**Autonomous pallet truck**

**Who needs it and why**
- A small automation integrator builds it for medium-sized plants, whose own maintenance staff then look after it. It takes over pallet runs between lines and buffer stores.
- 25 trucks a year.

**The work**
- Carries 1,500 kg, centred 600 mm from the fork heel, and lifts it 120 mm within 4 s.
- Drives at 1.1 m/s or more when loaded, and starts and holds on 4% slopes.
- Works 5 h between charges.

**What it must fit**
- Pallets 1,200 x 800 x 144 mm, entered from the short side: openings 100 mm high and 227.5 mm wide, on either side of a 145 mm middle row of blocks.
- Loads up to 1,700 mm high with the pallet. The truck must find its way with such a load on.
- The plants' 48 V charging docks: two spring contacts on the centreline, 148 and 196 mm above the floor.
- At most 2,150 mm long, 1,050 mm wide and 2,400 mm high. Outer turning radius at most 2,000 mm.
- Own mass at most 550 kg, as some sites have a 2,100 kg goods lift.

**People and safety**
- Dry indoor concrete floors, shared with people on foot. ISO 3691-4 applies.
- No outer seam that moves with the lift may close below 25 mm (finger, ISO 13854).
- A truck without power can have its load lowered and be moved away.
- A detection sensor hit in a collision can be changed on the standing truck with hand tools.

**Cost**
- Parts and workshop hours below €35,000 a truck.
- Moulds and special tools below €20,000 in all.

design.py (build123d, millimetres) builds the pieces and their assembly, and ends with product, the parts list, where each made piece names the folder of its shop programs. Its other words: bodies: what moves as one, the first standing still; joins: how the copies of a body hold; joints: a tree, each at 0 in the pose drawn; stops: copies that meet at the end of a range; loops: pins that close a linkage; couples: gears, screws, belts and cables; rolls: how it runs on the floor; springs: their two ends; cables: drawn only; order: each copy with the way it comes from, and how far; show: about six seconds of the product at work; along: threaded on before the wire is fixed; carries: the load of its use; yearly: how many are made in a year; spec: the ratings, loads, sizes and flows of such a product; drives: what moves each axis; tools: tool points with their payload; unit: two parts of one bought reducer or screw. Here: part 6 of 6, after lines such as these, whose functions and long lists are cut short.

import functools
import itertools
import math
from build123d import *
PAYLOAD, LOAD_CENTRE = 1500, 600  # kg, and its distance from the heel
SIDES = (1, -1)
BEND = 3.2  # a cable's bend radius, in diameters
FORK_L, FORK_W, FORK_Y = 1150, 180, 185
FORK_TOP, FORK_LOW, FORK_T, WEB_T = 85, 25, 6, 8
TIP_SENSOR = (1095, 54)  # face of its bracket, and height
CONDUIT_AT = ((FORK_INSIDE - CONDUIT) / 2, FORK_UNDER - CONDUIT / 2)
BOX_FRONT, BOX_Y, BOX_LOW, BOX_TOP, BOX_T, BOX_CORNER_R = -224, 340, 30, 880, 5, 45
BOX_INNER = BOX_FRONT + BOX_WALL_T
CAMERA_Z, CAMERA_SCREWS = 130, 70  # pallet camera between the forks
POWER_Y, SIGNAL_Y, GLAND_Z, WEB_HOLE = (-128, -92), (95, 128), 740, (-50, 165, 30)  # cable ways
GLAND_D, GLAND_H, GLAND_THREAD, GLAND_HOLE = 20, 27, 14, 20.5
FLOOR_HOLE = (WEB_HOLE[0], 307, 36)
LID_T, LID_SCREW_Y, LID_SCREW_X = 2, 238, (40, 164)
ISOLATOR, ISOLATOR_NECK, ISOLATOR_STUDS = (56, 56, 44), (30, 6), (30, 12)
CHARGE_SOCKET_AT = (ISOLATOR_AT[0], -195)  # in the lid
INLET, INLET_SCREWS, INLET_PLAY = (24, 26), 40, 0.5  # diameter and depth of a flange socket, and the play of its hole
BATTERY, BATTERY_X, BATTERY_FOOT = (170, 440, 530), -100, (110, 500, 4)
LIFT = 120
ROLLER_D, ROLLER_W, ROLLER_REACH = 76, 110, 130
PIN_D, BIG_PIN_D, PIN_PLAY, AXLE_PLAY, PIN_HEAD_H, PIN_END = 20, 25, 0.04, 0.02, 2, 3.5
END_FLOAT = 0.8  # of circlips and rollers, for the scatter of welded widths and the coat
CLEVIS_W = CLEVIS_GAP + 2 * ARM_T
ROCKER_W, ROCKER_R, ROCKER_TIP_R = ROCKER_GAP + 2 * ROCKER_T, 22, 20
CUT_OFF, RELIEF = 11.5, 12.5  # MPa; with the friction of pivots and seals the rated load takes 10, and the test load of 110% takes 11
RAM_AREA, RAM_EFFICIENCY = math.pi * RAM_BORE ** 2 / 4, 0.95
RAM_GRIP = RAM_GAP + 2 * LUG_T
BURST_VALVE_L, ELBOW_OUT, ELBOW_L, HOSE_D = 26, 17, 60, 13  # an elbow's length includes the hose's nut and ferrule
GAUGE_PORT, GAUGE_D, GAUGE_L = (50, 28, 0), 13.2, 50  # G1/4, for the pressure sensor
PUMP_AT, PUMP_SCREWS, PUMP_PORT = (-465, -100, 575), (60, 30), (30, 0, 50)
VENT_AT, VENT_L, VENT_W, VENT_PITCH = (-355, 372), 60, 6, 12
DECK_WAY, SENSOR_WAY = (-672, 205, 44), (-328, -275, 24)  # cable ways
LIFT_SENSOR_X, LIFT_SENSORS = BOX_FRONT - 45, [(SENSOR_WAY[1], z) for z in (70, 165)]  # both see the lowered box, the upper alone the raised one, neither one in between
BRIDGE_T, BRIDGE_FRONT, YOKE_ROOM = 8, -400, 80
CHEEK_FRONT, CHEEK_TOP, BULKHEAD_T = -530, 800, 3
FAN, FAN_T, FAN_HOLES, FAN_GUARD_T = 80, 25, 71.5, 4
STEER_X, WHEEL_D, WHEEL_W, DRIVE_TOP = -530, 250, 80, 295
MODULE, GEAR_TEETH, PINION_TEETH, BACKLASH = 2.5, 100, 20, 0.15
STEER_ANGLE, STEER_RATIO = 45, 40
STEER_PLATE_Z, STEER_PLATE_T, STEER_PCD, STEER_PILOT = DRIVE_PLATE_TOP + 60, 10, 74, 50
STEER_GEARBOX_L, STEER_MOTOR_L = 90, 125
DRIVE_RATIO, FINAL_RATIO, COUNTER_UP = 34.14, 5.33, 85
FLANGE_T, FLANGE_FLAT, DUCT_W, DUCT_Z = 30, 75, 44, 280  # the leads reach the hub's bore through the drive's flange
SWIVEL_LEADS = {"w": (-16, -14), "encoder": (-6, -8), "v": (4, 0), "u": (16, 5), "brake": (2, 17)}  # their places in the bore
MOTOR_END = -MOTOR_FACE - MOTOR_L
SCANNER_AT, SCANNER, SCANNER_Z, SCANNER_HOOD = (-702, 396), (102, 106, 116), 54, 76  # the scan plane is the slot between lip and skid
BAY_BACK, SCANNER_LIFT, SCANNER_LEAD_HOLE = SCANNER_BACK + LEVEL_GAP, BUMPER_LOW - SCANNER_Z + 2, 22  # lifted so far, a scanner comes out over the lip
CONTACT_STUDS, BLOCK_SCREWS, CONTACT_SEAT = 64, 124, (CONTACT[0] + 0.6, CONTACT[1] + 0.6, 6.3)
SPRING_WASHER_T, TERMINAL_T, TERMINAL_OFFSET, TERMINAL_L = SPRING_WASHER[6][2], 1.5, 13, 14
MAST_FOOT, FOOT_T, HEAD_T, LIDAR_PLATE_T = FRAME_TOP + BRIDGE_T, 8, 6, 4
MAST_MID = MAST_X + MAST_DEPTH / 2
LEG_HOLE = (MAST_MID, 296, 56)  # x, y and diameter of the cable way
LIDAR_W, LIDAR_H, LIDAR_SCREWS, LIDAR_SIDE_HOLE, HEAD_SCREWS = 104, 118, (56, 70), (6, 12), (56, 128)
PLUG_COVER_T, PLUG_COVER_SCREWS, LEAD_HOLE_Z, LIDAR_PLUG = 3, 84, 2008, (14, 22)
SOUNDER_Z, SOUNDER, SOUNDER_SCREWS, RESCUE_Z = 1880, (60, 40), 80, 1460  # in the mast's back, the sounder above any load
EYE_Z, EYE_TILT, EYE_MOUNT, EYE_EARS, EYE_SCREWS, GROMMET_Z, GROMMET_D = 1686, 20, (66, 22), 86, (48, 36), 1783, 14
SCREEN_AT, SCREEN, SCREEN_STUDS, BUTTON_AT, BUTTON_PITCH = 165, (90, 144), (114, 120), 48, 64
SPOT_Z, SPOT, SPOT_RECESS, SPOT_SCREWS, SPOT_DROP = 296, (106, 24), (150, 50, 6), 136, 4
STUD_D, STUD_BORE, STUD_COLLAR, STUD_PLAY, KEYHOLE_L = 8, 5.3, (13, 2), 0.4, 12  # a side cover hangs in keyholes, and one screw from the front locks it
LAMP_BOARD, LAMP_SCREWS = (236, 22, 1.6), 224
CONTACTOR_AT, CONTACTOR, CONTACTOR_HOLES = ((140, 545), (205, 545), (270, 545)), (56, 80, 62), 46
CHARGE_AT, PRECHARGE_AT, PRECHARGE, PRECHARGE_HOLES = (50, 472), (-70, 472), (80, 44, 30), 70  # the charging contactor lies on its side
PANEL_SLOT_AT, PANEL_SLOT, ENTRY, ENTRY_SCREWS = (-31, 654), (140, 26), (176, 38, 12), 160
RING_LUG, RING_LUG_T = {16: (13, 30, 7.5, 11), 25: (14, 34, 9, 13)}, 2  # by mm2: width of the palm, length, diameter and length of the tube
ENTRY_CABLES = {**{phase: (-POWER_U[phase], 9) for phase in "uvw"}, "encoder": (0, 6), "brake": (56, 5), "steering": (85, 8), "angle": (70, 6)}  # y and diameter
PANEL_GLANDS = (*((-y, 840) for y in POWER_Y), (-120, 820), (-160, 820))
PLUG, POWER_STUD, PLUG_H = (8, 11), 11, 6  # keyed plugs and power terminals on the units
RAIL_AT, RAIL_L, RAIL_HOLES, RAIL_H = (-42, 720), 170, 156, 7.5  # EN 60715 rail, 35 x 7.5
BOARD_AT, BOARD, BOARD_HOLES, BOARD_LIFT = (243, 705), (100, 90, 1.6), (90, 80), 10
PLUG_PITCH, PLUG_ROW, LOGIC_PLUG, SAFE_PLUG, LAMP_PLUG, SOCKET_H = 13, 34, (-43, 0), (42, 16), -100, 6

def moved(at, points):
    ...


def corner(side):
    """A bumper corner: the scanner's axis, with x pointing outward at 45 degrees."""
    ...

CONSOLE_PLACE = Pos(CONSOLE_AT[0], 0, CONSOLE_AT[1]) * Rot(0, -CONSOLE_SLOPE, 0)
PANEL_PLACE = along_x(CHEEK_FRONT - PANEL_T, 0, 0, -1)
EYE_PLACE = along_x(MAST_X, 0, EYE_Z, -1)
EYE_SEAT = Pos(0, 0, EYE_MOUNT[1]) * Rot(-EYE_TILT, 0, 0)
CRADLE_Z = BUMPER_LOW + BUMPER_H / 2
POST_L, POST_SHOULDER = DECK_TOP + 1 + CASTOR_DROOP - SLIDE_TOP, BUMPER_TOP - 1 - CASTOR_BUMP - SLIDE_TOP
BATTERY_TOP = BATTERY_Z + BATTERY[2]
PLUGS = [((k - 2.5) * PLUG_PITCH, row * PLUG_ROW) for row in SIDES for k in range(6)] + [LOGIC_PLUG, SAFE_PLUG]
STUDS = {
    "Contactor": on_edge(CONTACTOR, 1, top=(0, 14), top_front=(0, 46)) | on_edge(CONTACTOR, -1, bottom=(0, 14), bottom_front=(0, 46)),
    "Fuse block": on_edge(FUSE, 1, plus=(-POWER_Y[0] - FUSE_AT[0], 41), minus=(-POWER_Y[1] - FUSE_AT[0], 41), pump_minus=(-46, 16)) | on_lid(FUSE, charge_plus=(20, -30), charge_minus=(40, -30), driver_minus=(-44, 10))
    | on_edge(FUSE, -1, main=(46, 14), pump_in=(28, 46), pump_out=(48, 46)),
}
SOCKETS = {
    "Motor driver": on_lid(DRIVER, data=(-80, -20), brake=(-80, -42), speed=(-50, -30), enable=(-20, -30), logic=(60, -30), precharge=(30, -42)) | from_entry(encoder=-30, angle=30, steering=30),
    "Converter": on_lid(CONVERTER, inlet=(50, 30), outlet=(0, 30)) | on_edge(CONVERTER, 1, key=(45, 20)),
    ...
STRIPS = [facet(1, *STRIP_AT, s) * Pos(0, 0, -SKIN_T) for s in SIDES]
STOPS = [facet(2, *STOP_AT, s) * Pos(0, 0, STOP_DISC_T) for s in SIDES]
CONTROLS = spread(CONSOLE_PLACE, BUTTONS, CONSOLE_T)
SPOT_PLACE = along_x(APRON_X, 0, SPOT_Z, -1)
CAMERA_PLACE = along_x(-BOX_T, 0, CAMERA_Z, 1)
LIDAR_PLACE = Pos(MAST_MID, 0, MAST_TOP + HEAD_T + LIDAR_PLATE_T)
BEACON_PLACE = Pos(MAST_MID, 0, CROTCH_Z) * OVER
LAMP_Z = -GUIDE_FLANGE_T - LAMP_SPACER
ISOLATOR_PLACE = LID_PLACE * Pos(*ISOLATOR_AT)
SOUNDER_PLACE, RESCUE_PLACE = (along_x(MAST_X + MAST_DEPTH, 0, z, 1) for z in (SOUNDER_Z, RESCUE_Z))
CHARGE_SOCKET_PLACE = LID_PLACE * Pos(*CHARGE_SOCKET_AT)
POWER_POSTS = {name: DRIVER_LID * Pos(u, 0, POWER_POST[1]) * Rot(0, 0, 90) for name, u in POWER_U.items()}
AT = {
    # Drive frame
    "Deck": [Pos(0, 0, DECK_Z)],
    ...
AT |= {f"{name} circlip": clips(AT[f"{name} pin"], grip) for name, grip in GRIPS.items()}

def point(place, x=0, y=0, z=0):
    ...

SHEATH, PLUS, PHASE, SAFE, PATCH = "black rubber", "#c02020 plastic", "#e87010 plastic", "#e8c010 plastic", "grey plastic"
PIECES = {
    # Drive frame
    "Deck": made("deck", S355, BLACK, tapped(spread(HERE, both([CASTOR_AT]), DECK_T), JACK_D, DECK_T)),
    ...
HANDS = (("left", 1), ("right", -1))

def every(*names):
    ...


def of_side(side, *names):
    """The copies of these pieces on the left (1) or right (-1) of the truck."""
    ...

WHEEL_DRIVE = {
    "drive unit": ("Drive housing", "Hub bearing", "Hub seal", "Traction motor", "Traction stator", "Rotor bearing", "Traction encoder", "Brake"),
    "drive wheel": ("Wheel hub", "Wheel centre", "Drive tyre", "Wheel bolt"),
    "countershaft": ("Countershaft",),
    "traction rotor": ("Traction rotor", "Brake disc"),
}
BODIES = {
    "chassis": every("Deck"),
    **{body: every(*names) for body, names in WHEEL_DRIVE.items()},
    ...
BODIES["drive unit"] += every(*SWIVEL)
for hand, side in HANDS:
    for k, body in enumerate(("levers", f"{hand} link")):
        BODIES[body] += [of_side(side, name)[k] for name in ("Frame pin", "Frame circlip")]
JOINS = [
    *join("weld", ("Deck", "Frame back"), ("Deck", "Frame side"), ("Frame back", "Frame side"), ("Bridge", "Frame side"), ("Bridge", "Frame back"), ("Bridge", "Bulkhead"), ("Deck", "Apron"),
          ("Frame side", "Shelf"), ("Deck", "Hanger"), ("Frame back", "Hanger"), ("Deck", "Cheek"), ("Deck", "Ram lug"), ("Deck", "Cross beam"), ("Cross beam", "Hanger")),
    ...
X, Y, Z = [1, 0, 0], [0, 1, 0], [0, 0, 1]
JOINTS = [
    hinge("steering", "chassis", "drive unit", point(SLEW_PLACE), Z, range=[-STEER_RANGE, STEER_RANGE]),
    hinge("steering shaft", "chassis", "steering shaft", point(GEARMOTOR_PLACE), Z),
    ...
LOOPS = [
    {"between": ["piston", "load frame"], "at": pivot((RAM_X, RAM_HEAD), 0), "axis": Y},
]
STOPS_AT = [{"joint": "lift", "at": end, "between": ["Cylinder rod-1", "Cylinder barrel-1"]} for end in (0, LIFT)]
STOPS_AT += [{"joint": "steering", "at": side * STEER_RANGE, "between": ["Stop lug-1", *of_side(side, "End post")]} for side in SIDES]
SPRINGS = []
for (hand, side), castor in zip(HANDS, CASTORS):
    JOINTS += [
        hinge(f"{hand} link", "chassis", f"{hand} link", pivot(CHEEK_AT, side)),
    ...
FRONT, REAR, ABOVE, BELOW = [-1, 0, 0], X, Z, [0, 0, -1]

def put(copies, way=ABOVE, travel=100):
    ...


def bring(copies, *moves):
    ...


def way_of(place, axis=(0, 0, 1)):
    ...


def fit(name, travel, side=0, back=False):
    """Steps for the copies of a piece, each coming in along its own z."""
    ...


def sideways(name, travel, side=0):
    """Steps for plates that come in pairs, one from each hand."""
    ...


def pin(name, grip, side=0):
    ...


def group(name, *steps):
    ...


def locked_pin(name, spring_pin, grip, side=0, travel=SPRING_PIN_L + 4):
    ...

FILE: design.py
def linkage(hand, side):
    """Rocker, roller and push rod of one fork."""
    def own(*names):
        return of_side(side, *names)

    bearings = zip(own("Bearing outer ring"), own("Bearing inner ring"), SIDES)
    return group(
        f"{hand} linkage",
        put(own("Rocker web")), put(own("Rocker horn"), ABOVE, 60), *sideways("Rocker cheek", 30, side), *fit("Rocker bush", 25, side),
        group(f"{hand} roller", put(own("Roller core", "Roller tyre")), put(own("Roller sleeve"), Y, ROLLER_W), *[put([outer, inner], [0, way, 0], 20) for outer, inner, way in bearings], *fit("Roller spacer", 10, side)),
        put([f"@{hand} roller"], REAR, 80), *locked_pin("Roller axle", "Axle spring pin", ROCKER_W, side),
        group(f"{hand} rod", put(own("Push rod")), put(own("Crank lock nut"), FRONT, 40), put(own("Crank eye"), FRONT, 30), put(own("Lock nut"), REAR, 40), put(own("Rod eye"), REAR, 30), *fit("Eye bush", 30, side)),
        put([f"@{hand} rod"], ABOVE, 60), *locked_pin("Horn pin", "Horn spring pin", ROCKER_W, side))


def levers():
    """One weldment, from the cross tube outward."""
    steps = [put(every("Cross tube"))]
    for side in SIDES:
        outer, inner = of_side(side, "Lever plate")[::side]
        steps += [put(copies, [0, side, 0], travel) for copies, travel in (([inner], 20), (of_side(side, "Lever tube"), 80), ([outer], 80))]
    return group("levers", *steps, *fit("Lever bush", 30))


def side_cover(hand, side):
    stop, strip = STOPS[side < 0], STRIPS[side < 0]
    inward = way_of(strip, (0, 0, -1))
    return group(
        f"{hand} cover",
        put([f"{hand.title()} cover-1"]), put(of_side(side, "Cover rail", "Cover tab"), [0, -side, 0], 40), *fit("Cover insert", 12, side), *fit("Cover stud", 10, side), *fit("Cover screw", 20, side),
        put(of_side(side, "Light guide"), inward, 15), *fit("Lamp spacer", 10, side), put(of_side(side, "Lamp board"), inward, 15), *fit("Lamp screw", 15, side),
        *fit("Stop disc", 10, side), put(of_side(side, "Stop button", "Stop head"), way_of(stop), 20), *fit("Stop nut", 12, side), *fit("Stop contacts", 10, side, back=True))


def castor_slide(hand, side):
    return group(
        f"{hand} castor",
        put(of_side(side, "Castor slide")), put(of_side(side, "Castor post"), ABOVE, 20), *fit("Post screw", 25, side),
        put(of_side(side, "Castor plate", "Castor fork", "Castor wheel"), BELOW, 30), *fit("Castor screw", 12, side), put(of_side(side, "Castor spring"), ABOVE, POST_L + 10))


def scanner(hand, side):
    """It is screwed into its cradle on the bench, goes in over the lip and down into its hole, and is levelled from outside."""
    out = way_of(corner(side), X)
    return [
        group(f"{hand} scanner", put(of_side(side, "Scanner cradle")), *fit("Levelling screw", 12, side), put(of_side(side, "Scanner body", "Scanner window", "Scanner lamp"), out, 70), *fit("Scanner screw", 12, side)),
        bring([f"@{hand} scanner"], (0, 0, SCANNER_LIFT), [160 * value for value in out]), *fit("Cradle washer", 10, side), *fit("Cradle screw", 20, side),
        put(of_side(side, "Scanner guard"), out, 60), *fit("Guard screw", 15, side)]


ORDER = [
    # The drive frame's core is welded. Its pivots are reamed while their axes are open; then the sides and the rest are welded on
    put(every("Deck")), put(every("Frame back"), REAR, 30), put(every("Hanger"), BELOW, 200), put(every("Cross beam"), BELOW, 200), put(every("Cheek", "Ram lug"), ABOVE, 50), *fit("Frame boss", 30),
    *sideways("Frame side", 30),
    put(every("Shelf"), BELOW, 50), put(every("Apron"), FRONT, 30), put(every("Bridge"), ABOVE, 30), group("bulkhead", put(every("Bulkhead")), *fit("Crown nut", 10)), put(["@bulkhead"], ABOVE, 30),
    *fit("Frame bush", 30), *fit("Guide bush", 15), *fit("Lifting socket", 30), *fit("Socket nut", 20), *fit("Fan", 30), *fit("Finger guard", 10), *fit("Fan screw", 40),
    put(every("Lift sensor"), FRONT, 40), *fit("Lift sensor nut", 60), *fit("Deck grommet", 20), *fit("Sensor grommet", 20),
    # Bumper and castors
    group("bumper", put(every("Bumper top")), put(every("Bumper front"), BELOW, 30), put(every("Bumper side"), BELOW, 30), put(every("Lip lug", "Guard seat"), BELOW, 30),
          group("contacts", put(every("Contact block")), *fit("Charging contact", 10), *fit("Contact post", 10), *fit("Contact screw", 30), *fit("Terminal screw", 35),
                *fit("Cable lug", 20), *fit("Contact washer", 20), *fit("Contact nut", 15), *fit("Lug nut", 15)),
          put(["@contacts"], FRONT, 30), *fit("Block screw", 15), put(every("Bumper lip"), BELOW, 40), *fit("Lip screw", 20)),
    put(["@bumper"], FRONT, 340), *fit("Bumper screw", 240), *fit("Skid spacer", 30), put(every("Skid"), BELOW, 30), *fit("Skid screw", 45),
    *[step for hand, side in HANDS for step in (castor_slide(hand, side), put([f"@{hand} castor"], BELOW, 300))], *fit("Stop washer", 10), *fit("Stop screw", 20),
    *fit("Jack nut", 20), *fit("Jack screw", 180),
    # Steering and wheel drive
    group("swivel", put(every("Slewing outer ring", "Slewing inner ring")), put(every("Swivel hub"), BELOW, 20), *fit("Hub screw", 50), *fit("Drive dowel", 20, back=True),
          *fit("Diamond pin", 20, back=True)),
    group("drive plate", put(every("Drive plate")), *fit("Plate dowel", 20, back=True), *fit("Home sensor", 40), *fit("Home sensor nut", 50), put(["@swivel"], ABOVE, 60), *fit("Slewing screw", 35)),
    *fit("Plate shim", 10), bring(["@drive plate"], (0, 0, 60), (-400, 0, 0)), *fit("Plate screw", 35),
    group("wheel drive", put([copy for names in WHEEL_DRIVE.values() for copy in every(*names)]), put(every("Wheel guard"), [0, -1, 0], 140), *fit("Wheel guard screw", 12)),
    put(["@wheel drive"], BELOW, 300), *fit("Drive screw", 70), *fit("Swivel seal", 50), put(every("Steering gear"), ABOVE, 30), *fit("Gear screw", 40),
    *fit("Stop lug", 20), *fit("Stop lug screw", 50),
    group("steering drive", put(every("Steering gearbox", "Steering shaft", "Steering motor", "Steering rotor")), put(every("Steering plate"), BELOW, 50), *fit("Gearbox screw", 25),
          put(every("Key"), way_of(AT["Key"][0], X), 6), put(every("Steering pinion"), BELOW, 45), *fit("Pinion washer", 10), *fit("Pinion screw", 20)),
    bring(every("Steering post"), (0, 0, 80), (-400, 0, 0)), bring(["@steering drive"], (0, 0, 60), (-400, 0, 0)),
    bring(every("Steering plate washer"), (0, 0, 240), (-400, 0, 0)), bring(every("Steering plate screw"), (0, 0, 320), (-400, 0, 0)),
    *[bring(every(name), (0, 0, up), (-400, 0, 0)) for name, up in (("End post", 80), ("End post washer", 20), ("End post screw", 100))],
    # Hydraulics
    group("cylinder", put(every("Cylinder barrel", "Cylinder rod")), *fit("Breather", 15), *fit("Burst valve", 15), put(["Port fitting-1"], Y, 15)), put(["@cylinder"], ABOVE, 60),
    bring(every("Foot pin"), (0, -RAM_GRIP - 10, 0), (0, 0, 300), (-500, 0, 0)), *fit("Foot circlip", 10),
    group("pump", put(every("Pump block", "Pump motor", "Oil tank")), put(["Port fitting-2"], Y, 15), *fit("Pressure sensor", 15)), put(["@pump"], FRONT, 150), *fit("Pump screw", 30),
    # The load frame is welded and reamed before its shell closes it; it takes the linkage, and is pinned to the drive frame
    group("load frame", put(every("Box front")), put(every("Box floor"), REAR, 30), put(every("Stiffener"), REAR, 30), put(every("Fork web"), BELOW, 200),
          put(every("Fork top"), REAR, 30), put(every("Fork nose", "Pin keeper", "Tip bracket", "Conduit"), BELOW, 80), put(every("Yoke", "Box lug"), FRONT, 30), *fit("Box boss", 30),
          put(every("Box shell"), REAR, FORK_L - BOX_FRONT + 15), *fit("Box bush", 30),
          put(every("Tip sensor"), FRONT, 50), *fit("Tip sensor nut", 40), put(every("Pallet camera"), FRONT, 20), *fit("Camera screw", 15),
          *fit("Conduit bush", 15), *fit("Web grommet", 15), *fit("Floor grommet", 12), *fit("Box gland", 20), bring(every("Box gland nut"), (80, 0, 0), (0, 0, 300)),
          group("linkage", levers(), put(["@levers"]), *[step for hand, side in HANDS for step in (linkage(hand, side), put([f"@{hand} linkage"], BELOW, 80))],
                put(every("Crank shim"), BELOW, 50), *pin("Crank", CLEVIS_W)),
          put(["@linkage"], BELOW, 200), put(every("Rocker shim"), BELOW, 50), *locked_pin("Rocker pin", "Rocker spring pin", FORK_W, travel=50), put(every("Lever shim"), BELOW, 110),
          *[bring(of_side(side, "Lever pin"), (0, -side * (FORK_W + END_FLOAT + PIN_END + 0.5), 0), (0, 0, -130)) for side in SIDES], *fit("Lever circlip", 10),
          *[step for hand, side in HANDS for step in (group(f"{hand} link", put(of_side(side, "Link web")), *sideways("Link plate", 20, side)), put([f"@{hand} link"], FRONT, 70))],
          put(every("Link shim"), BELOW, 60), *pin("Link", CLEVIS_W)),
    put(["@load frame"], REAR, 300), *pin("Head", RAM_GRIP), put(every("Hanger shim"), BELOW, 160),
    *[bring([copy], (0, side * (CLEVIS_W + 6), 0), out) for side in SIDES for copy, out in zip(of_side(side, "Frame pin"), ((0, 0, -200), (-300, 0, 0)))], *fit("Frame circlip", 10),
    # Electrics and mast
    group("panel", put(every("Panel")), put(every("Motor driver", "Driver terminals"), FRONT, 20), put(every("Converter", "Computer", "Contactor", "Precharge", "Brake relay", "Fuse block"), FRONT, 20), *fit("Unit screw", 10),
          group("rail", put(every("Mounting rail")), *[put(every(name), [0, -1, 0], RAIL_L) for name in ("Radio", "Network switch", "Safety controller")]),
          put(["@rail"], FRONT, 20), *fit("Rail screw", 10), *fit("Board standoff", 10), *fit("Output board", 10), *fit("Board screw", 10),
          *fit("Panel gland", 20), *fit("Panel gland nut", 15), *fit("Entry frame", 10), *fit("Entry screw", 15)),
    put(["@panel"], FRONT, 100), *fit("Panel screw", 15), *fit("Phase lug", 20), *fit("Supply lug", 20), *fit("Lug washer", 20), *fit("Lug screw", 30),
    group("mast", put(every("Mast back")), put(every("Mast side", "Mast arch"), FRONT, 30), group("mast front", put(every("Mast front")), *fit("Mount nut", 10)), put(["@mast front"], FRONT, 30),
          put(every("Mast head"), ABOVE, 30), put(every("Mast foot"), BELOW, 30),
          *fit("Number plate", 10), *fit("Mast grommet", 15), *fit("Status lamp", 15), *fit("Status lamp screw", 10),
          *fit("Sounder", 45), *fit("Sounder screw", 10), *fit("Rescue socket", 30), *fit("Rescue socket screw", 10),
          group("obstacle sensor", put(every("Sensor mount")), put(every("Obstacle sensor", "Sensor dome"), way_of(EYE_PLACE * EYE_SEAT), 15), *fit("Sensor screw", 25)),
          put(["@obstacle sensor"], FRONT, 30), *fit("Mount screw", 10),
          group("lidar", put(every("Lidar plate")), put(every("Lidar base", "Lidar body", "Lidar window", "Lidar top"), ABOVE, 15), *fit("Lidar screw", 15)),
          put(["@lidar"], ABOVE, 20), *fit("Head screw", 15), *fit("Lidar grommet", 15), *fit("Plug cover", 40), *fit("Plug cover screw", 10)),
    put(["@mast"], ABOVE, 200), *fit("Mast screw", 20), *fit("Leg grommet", 22),
    put(every("Battery"), ABOVE, 800), *fit("Battery screw", 15),
    group("strap", put(every("Battery strap")), *fit("Strap nut", 10)), put(["@strap"], ABOVE, 260), *fit("Strap screw", 20),
    # Covers
    put(every("Floor lamp", "Floor lamp lens"), FRONT, 20), *fit("Floor lamp screw", 12), *fit("Long standoff", 15), *fit("Short standoff", 15),
    *[step for hand, side in HANDS for step in (side_cover(hand, side), bring([f"@{hand} cover"], (-KEYHOLE_L, 0, 0), (0, side * 150, 0)))], *fit("Tab sleeve", 10), *fit("Tab screw", 15),
    group("hood", put(every("Hood")),
          group("console", put(every("Console plate")), *fit("Screen stud", 12, back=True), *fit("Screen", 12, back=True), *fit("Screen nut", 10),
                put(every("Control body", "Start cap", "Reset cap", "Key barrel"), way_of(CONSOLE_PLACE), 20), *fit("Control nut", 15), *fit("Control contacts", 10, back=True)),
          put(["@console"], way_of(CONSOLE_PLACE), 60)),
    put(["@hood"], FRONT, 520), *fit("Hood sleeve", 10), *fit("Hood screw", 15), *fit("Crown screw", 20),
    put(every("Left cap", "Right cap"), ABOVE, 150), *fit("Cap screw", 12), *fit("Lid insert", 12),
    group("lid", put(every("Lid")), *fit("Isolator", 20, back=True), *fit("Isolator nut", 10), *fit("Isolator knob", 10),
          *fit("Charging socket", 30), *fit("Charging socket screw", 15), *fit("Charging socket nut", 10)),
    put(["@lid"], ABOVE, 150), *fit("Lid screw", 12),
    # The scanners come last, on the standing truck, just as they are changed
    *[step for hand, side in HANDS for step in scanner(hand, side)],
]


# Cables

def run(body, d, *corners, radius=0):
    """Points and directions along a line whose corners are bent to this radius, or to a little over three diameters."""
    points = [Vector(c) for c in corners]
    ways = [(b - a).normalized() for a, b in zip(points, points[1:])]
    marks = [(points[0], ways[0])]
    for p, a, b in zip(points[1:], ways, ways[1:]):
        reach = (radius or BEND * d) * math.tan(math.radians(a.get_angle(b)) / 2)
        marks += [(p - a * reach, a), (p + b * reach, b)]
    marks.append((points[-1], ways[-1]))
    return [[body, [round(v, 2) for v in p], [round(v, 4) for v in way]] for k, (p, way) in enumerate(marks) if k == 0 or (p - marks[k - 1][0]).length > 1]


def lead(d, *corners, finish=SHEATH, body="chassis"):
    return {"d": d, "finish": finish, "through": run(body, d, *corners)}


def crossing(d, body, moving, fixed, finish=SHEATH):
    """A cable that hangs free between its run on a moving body and its run on the chassis."""
    return {"d": d, "finish": finish, "through": run(body, d, *moving) + run("chassis", d, *fixed)}


def port(name, which, copy=0):
    """Where a lead meets a terminal or plug of a unit on the panel."""
    kind = STUDS.get(name, {}) | SOCKETS[name]
    return point(AT[name][copy] * kind[which], z=PLUG_H)


def plug(k):
    """Plug k of the output board: 1 to 6 along the top, 7 to 12 along the bottom, 13 for the logic, 14 for the safety contact."""
    return point(PANEL_PLACE, *moved(BOARD_AT, PLUGS)[k - 1], BOARD_LIFT + BOARD[2] + SOCKET_H)


def into(end, x):
    """The last corners of a lead that enters a socket from the wiring plane at x."""
    return [(x, end[1], end[2]), end]


def onto(end, z):
    """The last corners of a lead that meets a terminal from above or below."""
    return [(end[0], end[1], z), end]


def patch(d, start, end, x):
    return lead(d, *into(start, x)[::-1], *into(end, x), finish=PATCH)


def strap(d, start, high, end, low):
    """A plus lead between two terminals, which turns at these heights."""
    return lead(d, *onto(start, high)[::-1], *onto(end, low), finish=PLUS)


def hose():
    """DN6 to EN 857, least radius 75: one bow between the elbows."""
    start, end = (Vector(point(at, 0, -ELBOW_L, ELBOW_OUT)) for at in AT["Port fitting"])
    radius = math.hypot(start.X - end.X, start.Y - end.Y) / 2
    first, *rest = run("chassis", HOSE_D, start, (start.X, start.Y, end.Z + radius), *onto(tuple(end), end.Z + radius), radius=radius)
    return {"d": HOSE_D, "finish": SHEATH, "through": [["cylinder", *first[1:]], *rest]}


def down_the_mast(x, side, y):
    return [(x, 0, 1590), (x, side * LEG_HOLE[1] + y, 1130), (x, side * LEG_HOLE[1] + y, 840)]


def from_scanner(side):
    back = point(corner(side), -SCANNER[0] / 2, 0, CRADLE_Z)
    slack = [(-686, side * y, z) for y, z in ((308, 185), (262, 185), (262, 105), (212, 105))]  # lets the scanner be drawn out before it is unplugged
    return [back, point(corner(side), -BAY_BACK - 18, 0, CRADLE_Z), *slack, (-682, side * 212, 520)]


def from_tip(side, y):
    """Through the conduit in the top corner of a fork, then up through the box floor."""
    x, z, corner = WEB_HOLE[0] + y, WEB_HOLE[1], (side * FORK_Y + CONDUIT_AT[0], CONDUIT_AT[1])
    return [(TIP_SENSOR[0] - 30, side * FORK_Y, TIP_SENSOR[1]), (1040, side * FORK_Y, TIP_SENSOR[1]), (990, *corner), (x, *corner), (x, side * FORK_Y + 64, z - 6),
            (x, FLOOR_HOLE[1], z - 6), (x, FLOOR_HOLE[1], PLUG_Z), (x, PLUG_Y, PLUG_Z)]


def out_of_box(y):
    return [(BATTERY_X + 15, y, PLUG_Z), (BOX_INNER + 42, y, PLUG_Z), (BOX_INNER + 22, y, GLAND_Z), (BOX_FRONT - GLAND_H - 2, y, GLAND_Z)]


def from_isolator(way, z):
    """From one of its studs, down to this height."""
    span, length = ISOLATOR_STUDS
    start = point(ISOLATOR_PLACE, way * span / 2, 0, -LID_T - ISOLATOR[2] - length)
    return onto(start, z)[::-1] + [(start[0], LID_LOOP, z)]


def through_gland(k, end):
    u, v = PANEL_GLANDS[k]
    turn = [(end[0], -u, v)] if abs(end[1] + u) > 1 else []
    return [(CHEEK_FRONT + GLAND_H + 2, -u, v), *turn, *onto(end, v)]


def lug(name, section):
    """Where a lead enters its lug on the driver."""
    palm, length, tube, _ = RING_LUG[section]
    return point(POWER_POSTS[name], length - palm / 2, 0, tube / 2)


def from_drive(name, start, end, finish=SHEATH):
    """Along the duct over the wheel guard and up through the seal in the hub; from there to the entry frame it hangs in a slack bow, which takes the steering's twist."""
    (u, v), (y, d) = SWIVEL_LEADS[name], ENTRY_CABLES[name]
    rise = run("drive unit", d, *start, (STEER_X + u, v, DUCT_Z), (STEER_X + u, v, STEER_PLATE_Z - 25))
    bow = run("chassis", d, (BOW_X, y, BEND_Z - 120), (BOW_X, y, BEND_Z), (BOW_X - 100, y, BEND_Z), radius=BOW_R)
    return {"d": d, "finish": finish, "through": rise + bow + run("chassis", d, (CHEEK_FRONT, y, BEND_Z), *end)}


def into_duct(name, y, z):
    x = STEER_X + SWIVEL_LEADS[name][0]
    return [(x, y, z), (x, y, DUCT_Z)]


def from_entry_frame(name, end, x):
    """The last corners of a lead that runs out of the entry frame to the wiring plane at x, and into a socket."""
    return [(x, ENTRY_CABLES[name][0], BEND_Z), *into(end, x)]


def service_loop(k):
    """Lies on the bridge, and lets the hood be drawn off before its leads are unplugged."""
    x, inner, outer, z = -285 - 8 * k, 50 + 8 * k, 195 - 8 * k, MAST_FOOT + 10
    return [(BRIDGE_FRONT - 20, inner, z), (x, inner, z), (x, outer, z), (-470, outer, z)]


def cover_loop(x, side, top, low):
    """Slack that lets a side cover be taken off before its lead is unplugged."""
    return [(x, side * 270, top), (x, side * 270, low), (x, side * 230, low), (x, side * 230, top)]


driver, converter, computer, fuses, precharge, relay, safety, switch = (functools.partial(port, name) for name in ("Motor driver", "Converter", "Computer", "Fuse block", "Precharge", "Brake relay", "Safety controller", "Network switch"))
first, second, pump, charge = (functools.partial(port, "Contactor", copy=k) for k in range(4))
BEND_Z, PUMP_TOP, LID_LOOP = PANEL_SLOT_AT[1], PUMP_AT[2] + 200, 130
BOW_X, BOW_R, STEER_TOP, REAR_X = -385, 70, STEER_PLATE_Z + STEER_PLATE_T + STEER_GEARBOX_L + STEER_MOTOR_L, MAST_MID + 16
PLUG_Y, PLUG_Z = sum(SIGNAL_Y) / 2 + 28, BATTERY_TOP + 22
CHARGE_LEADS = [[point(at, TERMINAL_OFFSET, 0, TERMINAL_L), (-731, TERMINAL_OFFSET - CONTACT_STUDS / 2, z), (-731, -150, z), (x, -196, z), (x, -196, 410)]
                for at, x in zip(AT["Cable lug"], (-678, -664)) for z in [at.position.Z]]

# Supply rails
# 48 V, 160 A: battery (own fuse and protection board), isolator in the lid, fuse block, on 2 x 25 mm2.
# 48 V, 63 A: charging contacts, contactor 4, own fuse, on 2 x 10 mm2. The safety controller closes it only when the truck stands docked, so the plates are dead at all other times.
# 48 V, 30 A: from the socket in the lid straight to the battery's own charging input, on 2 x 4 mm2. A charger plugged in there wakes a battery that has shut itself off.
# 48 V, 125 A: fuse block, contactors 2 and 1 in series, motor driver, on 25 mm2. Channel 1 drives traction (140 A peak, 3 x 16 mm2), channel 2 steering (30 A peak, 4 x 2.5 mm2).
#   Before they close, a 3 A fuse and the precharge relay fill the driver's capacitors through 47 ohm.
# 24 V, 1.25 A: from the driver's brake output through two contacts of the brake relay, one in each lead, to the brake. The safety controller holds that relay and reads its feedback contact.
#   The relay's other two contacts lie in the leads of the lowering valve. Dropped, it turns both coils over to the rescue socket in the mast, where a hand-held 24 V supply
#   with two dead-man buttons lowers the pallet and frees the brake of a truck that has no power.
# 48 V, 50 A: from behind contactor 1 through its own fuse and contactor 3 to the pump motor (31 A), on 10 mm2.
# 48 V, 10 A: fuse block to the converter. The key switch works its remote on/off: with the key out there is no 24 V, and every contactor is open.
# 24 V, 8.3 A of the converter's 12: output board. Through one fuse each it feeds the computer, the safety controller with the driver's logic and the brake, and the network switch; through a fourth,
#   as the computer tells it, lamps and fans, and by way of a contact of the safety controller also contactor 3 and the lowering valve.
#   The switch powers radio, lidar and obstacle sensor by PoE; the computer powers screen and pallet camera; the safety controller powers scanners, sounder, and tip, lift, home and pressure sensors.
# Stop buttons, scanners and tip sensors reach the safety controller on two channels, and the driver passes both safety encoders on to it. It picks the scanners' fields by speed and
#   steering angle, checks the angle at the home sensor, allows 0.3 m/s with the forks leading, sounds a warning before each start and while they lead, and stops the pump over 115 bar.
#   A scanner or tip sensor has the driver slow to a halt; then, or as soon as it slows too little, the safety controller takes its torque off and drops the brake relay.
#   A stop button does both at once and drops all contactors and the precharge relay: the brake and the lowering valve close, whatever driver and computer do.
# The leads of tip sensors and camera meet those of the battery's board at its plug, and cross the lift in a safety cable and a data cable. The cable ties along fixed runs are left out
CABLES = [
    # Battery, isolator, contactors and driver; the isolator's leads let the lid be laid aside
    lead(10, *from_isolator(1, 875), (-44, LID_LOOP, 805), *onto((-44, POWER_Y[0], BATTERY_TOP + 34), 805), finish=PLUS, body="load frame"),
    crossing(10, "load frame", [*from_isolator(-1, 840), (-142, LID_LOOP, 840), (-130, POWER_Y[0], 840), (-130, POWER_Y[0], PLUG_Z), *out_of_box(POWER_Y[0])[1:]], through_gland(0, fuses("plus")), PLUS),
    crossing(10, "load frame", out_of_box(POWER_Y[1]), through_gland(1, fuses("minus"))),
    strap(10, fuses("main"), 655, second("top"), 610), strap(10, second("bottom_front"), 465, first("bottom"), 465), strap(10, first("top"), 650, lug("plus", 25), 650),
    lead(10, *into(fuses("driver_minus"), -632)[::-1], (-632, fuses("driver_minus")[1], 680), *onto(lug("minus", 25), 635)),
    patch(4, fuses("precharge"), precharge("inlet"), -612), patch(4, precharge("outlet"), driver("precharge"), -596),
    # Charging
    lead(8, *CHARGE_LEADS[0], (-580, -124, 410), (-580, -124, CHARGE_AT[1]), charge("bottom_front"), finish=PLUS),
    lead(8, charge("top_front"), (-580, 24, CHARGE_AT[1]), (-634, 24, CHARGE_AT[1]), *into(fuses("charge_plus"), -634), finish=PLUS),
    lead(8, *CHARGE_LEADS[1], *into(fuses("charge_minus"), -664)),
    lead(8, *onto(point(CHARGE_SOCKET_PLACE, z=-INLET[1]), 890)[::-1], (-176, CHARGE_SOCKET_AT[1], 890), (-176, CHARGE_SOCKET_AT[1], 800), (-72, CHARGE_SOCKET_AT[1], 800),
         *onto((-72, sum(POWER_Y) / 2, BATTERY_TOP + 34), 800), body="load frame"),
    # Pump and lowering valve
    lead(8, first("top_front"), fuses("pump_in"), finish=PLUS),
    strap(8, fuses("pump_out"), 630, pump("top_front"), 630),
    lead(8, *onto(pump("bottom_front"), 415)[::-1], (-465, -CONTACTOR_AT[2][0], 415), (-465, -CONTACTOR_AT[2][0], 815), *onto((-465, -124, PUMP_TOP), 815), finish=PLUS),
    lead(8, (-465, -76, PUMP_TOP), (-465, -76, 812), *onto(fuses("pump_minus"), 812)),
    lead(5, (-385, -130, PUMP_AT[2] - 16), (-385, -130, 520), (-385, -168, 428), (-596, -168, 428), (-596, relay("valve")[1], 428), *into(relay("valve"), -596)),
    lead(5, *into(plug(11), -622)[::-1], (-622, -250, 420), (-622, relay("valve_in")[1], 420), *into(relay("valve_in"), -622), finish=PATCH),
    lead(4, *into(point(AT["Pressure sensor"][0], z=GAUGE_L), -348)[::-1], (-348, -72, 520), (-348, -158, 435), (-655, -158, 435), *into(safety("pressure"), -655)),
    hose(),
    # Wheel drive and brake
    *[from_drive(phase, into_duct(phase, -110, 216), onto(lug(phase, 16), BEND_Z), PHASE) for phase in "uvw"],
    from_drive("encoder", into_duct("encoder", MOTOR_END - 11, 153), from_entry_frame("encoder", driver("encoder"), -622)),
    from_drive("brake", [(STEER_X, 135, 189), *((STEER_X + u, y, DUCT_Z) for u, y in ((0, 135), (60, 135), (95, 85), (95, SWIVEL_LEADS["brake"][1])))], from_entry_frame("brake", relay("brake"), -622)),
    patch(5, driver("brake"), relay("brake_in"), -600), patch(4, safety("brake"), relay("coil"), -646),
    lead(6, point(RESCUE_PLACE, z=-INLET[1]), (MAST_MID, 0, RESCUE_Z), (REAR_X, 120, 1380), *down_the_mast(REAR_X, 1, 0)[1:], (-500, 312, 500), (-600, 312, 500), *into(relay("rescue"), -600)),
    # Steering motor, its encoder, and the home sensor
    lead(8, *onto((-452, ENTRY_CABLES["steering"][0], STEER_TOP - 32), BEND_Z)[::-1], *from_entry_frame("steering", driver("steering"), -608), finish=PHASE),
    lead(6, (-434, 92, STEER_TOP), (-434, 92, BEND_Z - 10), (-470, ENTRY_CABLES["angle"][0], BEND_Z), *from_entry_frame("angle", driver("angle"), -604)),
    lead(4, *onto(point(AT["Home sensor"][0], z=-30), 294)[::-1], (-661, -208, 294), (-661, -208, 440), (-672, -60, 600), *into(safety("home"), -672)),
    # 24 V and data on the panel
    patch(6, fuses("converter"), converter("inlet"), -634), patch(6, converter("outlet"), plug(1), -616),
    patch(5, plug(2), computer("feed"), -658), patch(5, plug(3), safety("feed"), -640), patch(4, plug(3), driver("logic"), -616), patch(5, plug(4), switch("feed"), -664), patch(5, plug(13), computer("outputs"), -680),
    patch(4, switch("radio"), port("Radio", "network"), -626), patch(5, switch("computer"), computer("network"), -630), patch(5, safety("data"), computer("safety"), -646),
    patch(5, computer("driver"), driver("data"), -628), patch(5, safety("enable"), driver("enable"), -640), patch(5, safety("speed"), driver("speed"), -656),
    patch(4, safety("first"), first("coil"), -654), patch(4, safety("second"), second("coil"), -640), patch(4, safety("charge"), charge("coil"), -646), patch(4, safety("precharge"), precharge("coil"), -650),
    patch(4, plug(12), pump("coil"), -616), patch(4, plug(14), safety("contact"), -652),
    # Safety inputs and console
    *[lead(6, *from_scanner(side), (-682, side * 30, 600), *into(safety(hand), -682), finish=SAFE) for hand, side in HANDS],
    *[lead(5, point(stop, z=-47), point(stop, z=-70), *cover_loop(-500, side, 868, 740), *onto(safety(f"{hand}_stop"), 868), finish=SAFE) for stop, (hand, side) in zip(STOPS, HANDS)],
    *[lead(4, point(at, z=-47), point(at, z=-62), *service_loop(k), *onto(safety(name), 852)) for k, (at, name) in enumerate(zip(CONTROLS, ("start", "reset")))],
    lead(4, point(CONTROLS[2], z=-47), point(CONTROLS[2], z=-62), *service_loop(2), (-554, 131, 852), (-554, 131, 640), *onto(converter("key"), 640)),
    lead(6, point(CONSOLE_PLACE, SCREEN_AT, 40, -28), point(CONSOLE_PLACE, SCREEN_AT, 40, -55), (-300, 74, 915), (-300, 200, 915), (-480, 200, 915), *onto(computer("screen"), 840)),
    *[lead(4, (LIFT_SENSOR_X - 30, y, z), (SENSOR_WAY[0] + 4 * k, y, z), (SENSOR_WAY[0] + 4 * k, y, 396 + 4 * k), (-667 + 4 * k, y, 396 + 4 * k), *into(safety(name), -667 + 4 * k))
      for (y, z), k, name in zip(LIFT_SENSORS, (-1, 1), ("lower", "upper"))],

    # Lamps and fans
    *[lead(4, point(strip, LAMP_PLUG, 0, LAMP_Z - LAMP_BOARD[2]), point(strip, LAMP_PLUG, 0, -40), *cover_loop(-645, side, 620, 500), *into(plug(k), -636)) for strip, side, k in zip(STRIPS, SIDES, (5, 6))],
    lead(4, point(BEACON_PLACE), (MAST_MID, 0, 1400), (MAST_MID, -130, 1400), *down_the_mast(MAST_MID, -1, 0)[1:], (-440, -230, 840), (-580, -190, 840), (-580, -190, 700), *into(plug(7), -580)),
    lead(4, point(SPOT_PLACE, 40, SPOT[1] / 2 + 5, 14), point(SPOT_PLACE, 40, 90, 14), (-700, -200, 480), *into(plug(8), -700)),
    *[lead(4, (VENT_AT[0], side * 321, VENT_AT[1] + FAN / 2), (VENT_AT[0], side * 321, z), (-606, side * 321, z), (-606, plug(k)[1], z), *into(plug(k), -606)) for side, k, z in ((1, 9, 426), (-1, 10, 434))],
    # Mast
    lead(7, *into(point(LIDAR_PLACE, LIDAR_W / 2 - 2 + LIDAR_PLUG[1], 0, LIDAR_PLUG[0]), -204)[::-1], (-204, 0, LEAD_HOLE_Z), (MAST_MID, 0, LEAD_HOLE_Z), *down_the_mast(MAST_MID, 1, 0),
         (-430, 240, 840), (-505, 52, 845), *onto(switch("lidar"), 845)),
    lead(5, point(EYE_PLACE * EYE_SEAT, 0, 57.5, 24), point(EYE_PLACE * EYE_SEAT, 0, 94.6, 24), (MAST_MID - 16, 0, GROMMET_Z), *down_the_mast(MAST_MID - 16, 1, 0), (-430, 255, 830), (-508, 68, 838), *onto(switch("dome"), 838)),
    lead(4, (REAR_X, 0, SOUNDER_Z - SOUNDER[0] / 2), *down_the_mast(REAR_X, -1, 0), (-300, -280, 820), (-440, -215, 858), (-490, -20, 858), *onto(safety("sounder"), 858)),
    # Load frame
    *[lead(4, *from_tip(side, -side * 6), body="load frame") for side in SIDES],
    lead(5, point(CAMERA_PLACE, 0, 8, -32), (WEB_HOLE[0] - 5, 0, CAMERA_Z + 8), (WEB_HOLE[0] - 5, 0, WEB_HOLE[1] + 7), (WEB_HOLE[0] - 5, FLOOR_HOLE[1] + 8, WEB_HOLE[1] + 7),
         (WEB_HOLE[0] - 5, FLOOR_HOLE[1] + 8, PLUG_Z + 7), (WEB_HOLE[0] - 5, PLUG_Y, PLUG_Z + 7), body="load frame"),
    crossing(7, "load frame", out_of_box(SIGNAL_Y[0]), through_gland(2, safety("tips")), SAFE),
    crossing(9, "load frame", out_of_box(SIGNAL_Y[1]), through_gland(3, computer("forks"))),
]

product = {
    "name": "Autonomous pallet truck",
    "yearly": 25,
    "pieces": PIECES,
    "bodies": BODIES,
    "joins": JOINS,
    "joints": JOINTS,
    "loops": LOOPS,
    "stops": STOPS_AT,
    "springs": SPRINGS,
    "couples": [
        {"follows": "steering shaft", "drive": "steering", "ratio": -GEAR_TEETH / PINION_TEETH, "between": ["Steering pinion-1", "Steering gear-1"]},
        {"follows": "steering rotor", "drive": "steering shaft", "ratio": STEER_RATIO, "between": ["Steering rotor-1", "Steering shaft-1"], "unit": True},
        {"follows": "countershaft", "drive": "traction", "ratio": -FINAL_RATIO, "between": ["Countershaft-1", "Wheel hub-1"], "unit": True},
        {"follows": "traction rotor", "drive": "countershaft", "ratio": -DRIVE_RATIO / FINAL_RATIO, "between": ["Traction rotor-1", "Countershaft-1"], "unit": True},
    ],
    "rolls": {"along": FRONT, "driven_by": "traction",
              "wheels": [["traction", "Drive tyre-1"], *([f"{hand} {joint}", of_side(side, name)[0]] for hand, side in HANDS for joint, name in (("roller", "Roller tyre"), ("castor wheel", "Castor wheel")))]},
    "drives": [
        {"joint": "traction", "by": ["Traction stator-1", "Traction rotor-1"], "rated": 195, "peak": 480, "speed": 583, "brake": True},
        {"joint": "steering", "by": ["Steering motor-1", "Steering rotor-1"], "rated": 215, "peak": 430, "speed": 90},
        {"joint": "lift", "by": ["Cylinder barrel-1", "Cylinder rod-1"], "rated": round(CUT_OFF * RAM_AREA * RAM_EFFICIENCY), "peak": round(RELIEF * RAM_AREA * RAM_EFFICIENCY), "speed": 40,
         "brake": True},
    ],
    "tools": [{"on": "Fork top-1", "at": [LOAD_CENTRE, 0, FORK_TOP], "payload_kg": PAYLOAD}],  # both forks share the pallet
    "carries": [{"on": every("Fork top"), "newtons": round(PAYLOAD * 9.81)}],
    "cables": CABLES,
    "order": ORDER,
    "show": [
        {"move": {"traction": 275}, "seconds": 1.5},
        {"light": True, "seconds": 0.3},
        {"move": {"lift": LIFT}, "seconds": 1.5},
        {"move": {"traction": -180}, "seconds": 2},
        {"move": {"steering": 90}, "seconds": 0.8},
        {"move": {"steering": 0}, "seconds": 0.8},
        {"move": {"lift": 0}, "seconds": 1.2},
    ],
    "spec": {
        "grams": 480000,
        "volts": 48, "watts": 3800,  # all three motors at their rating
    },
}
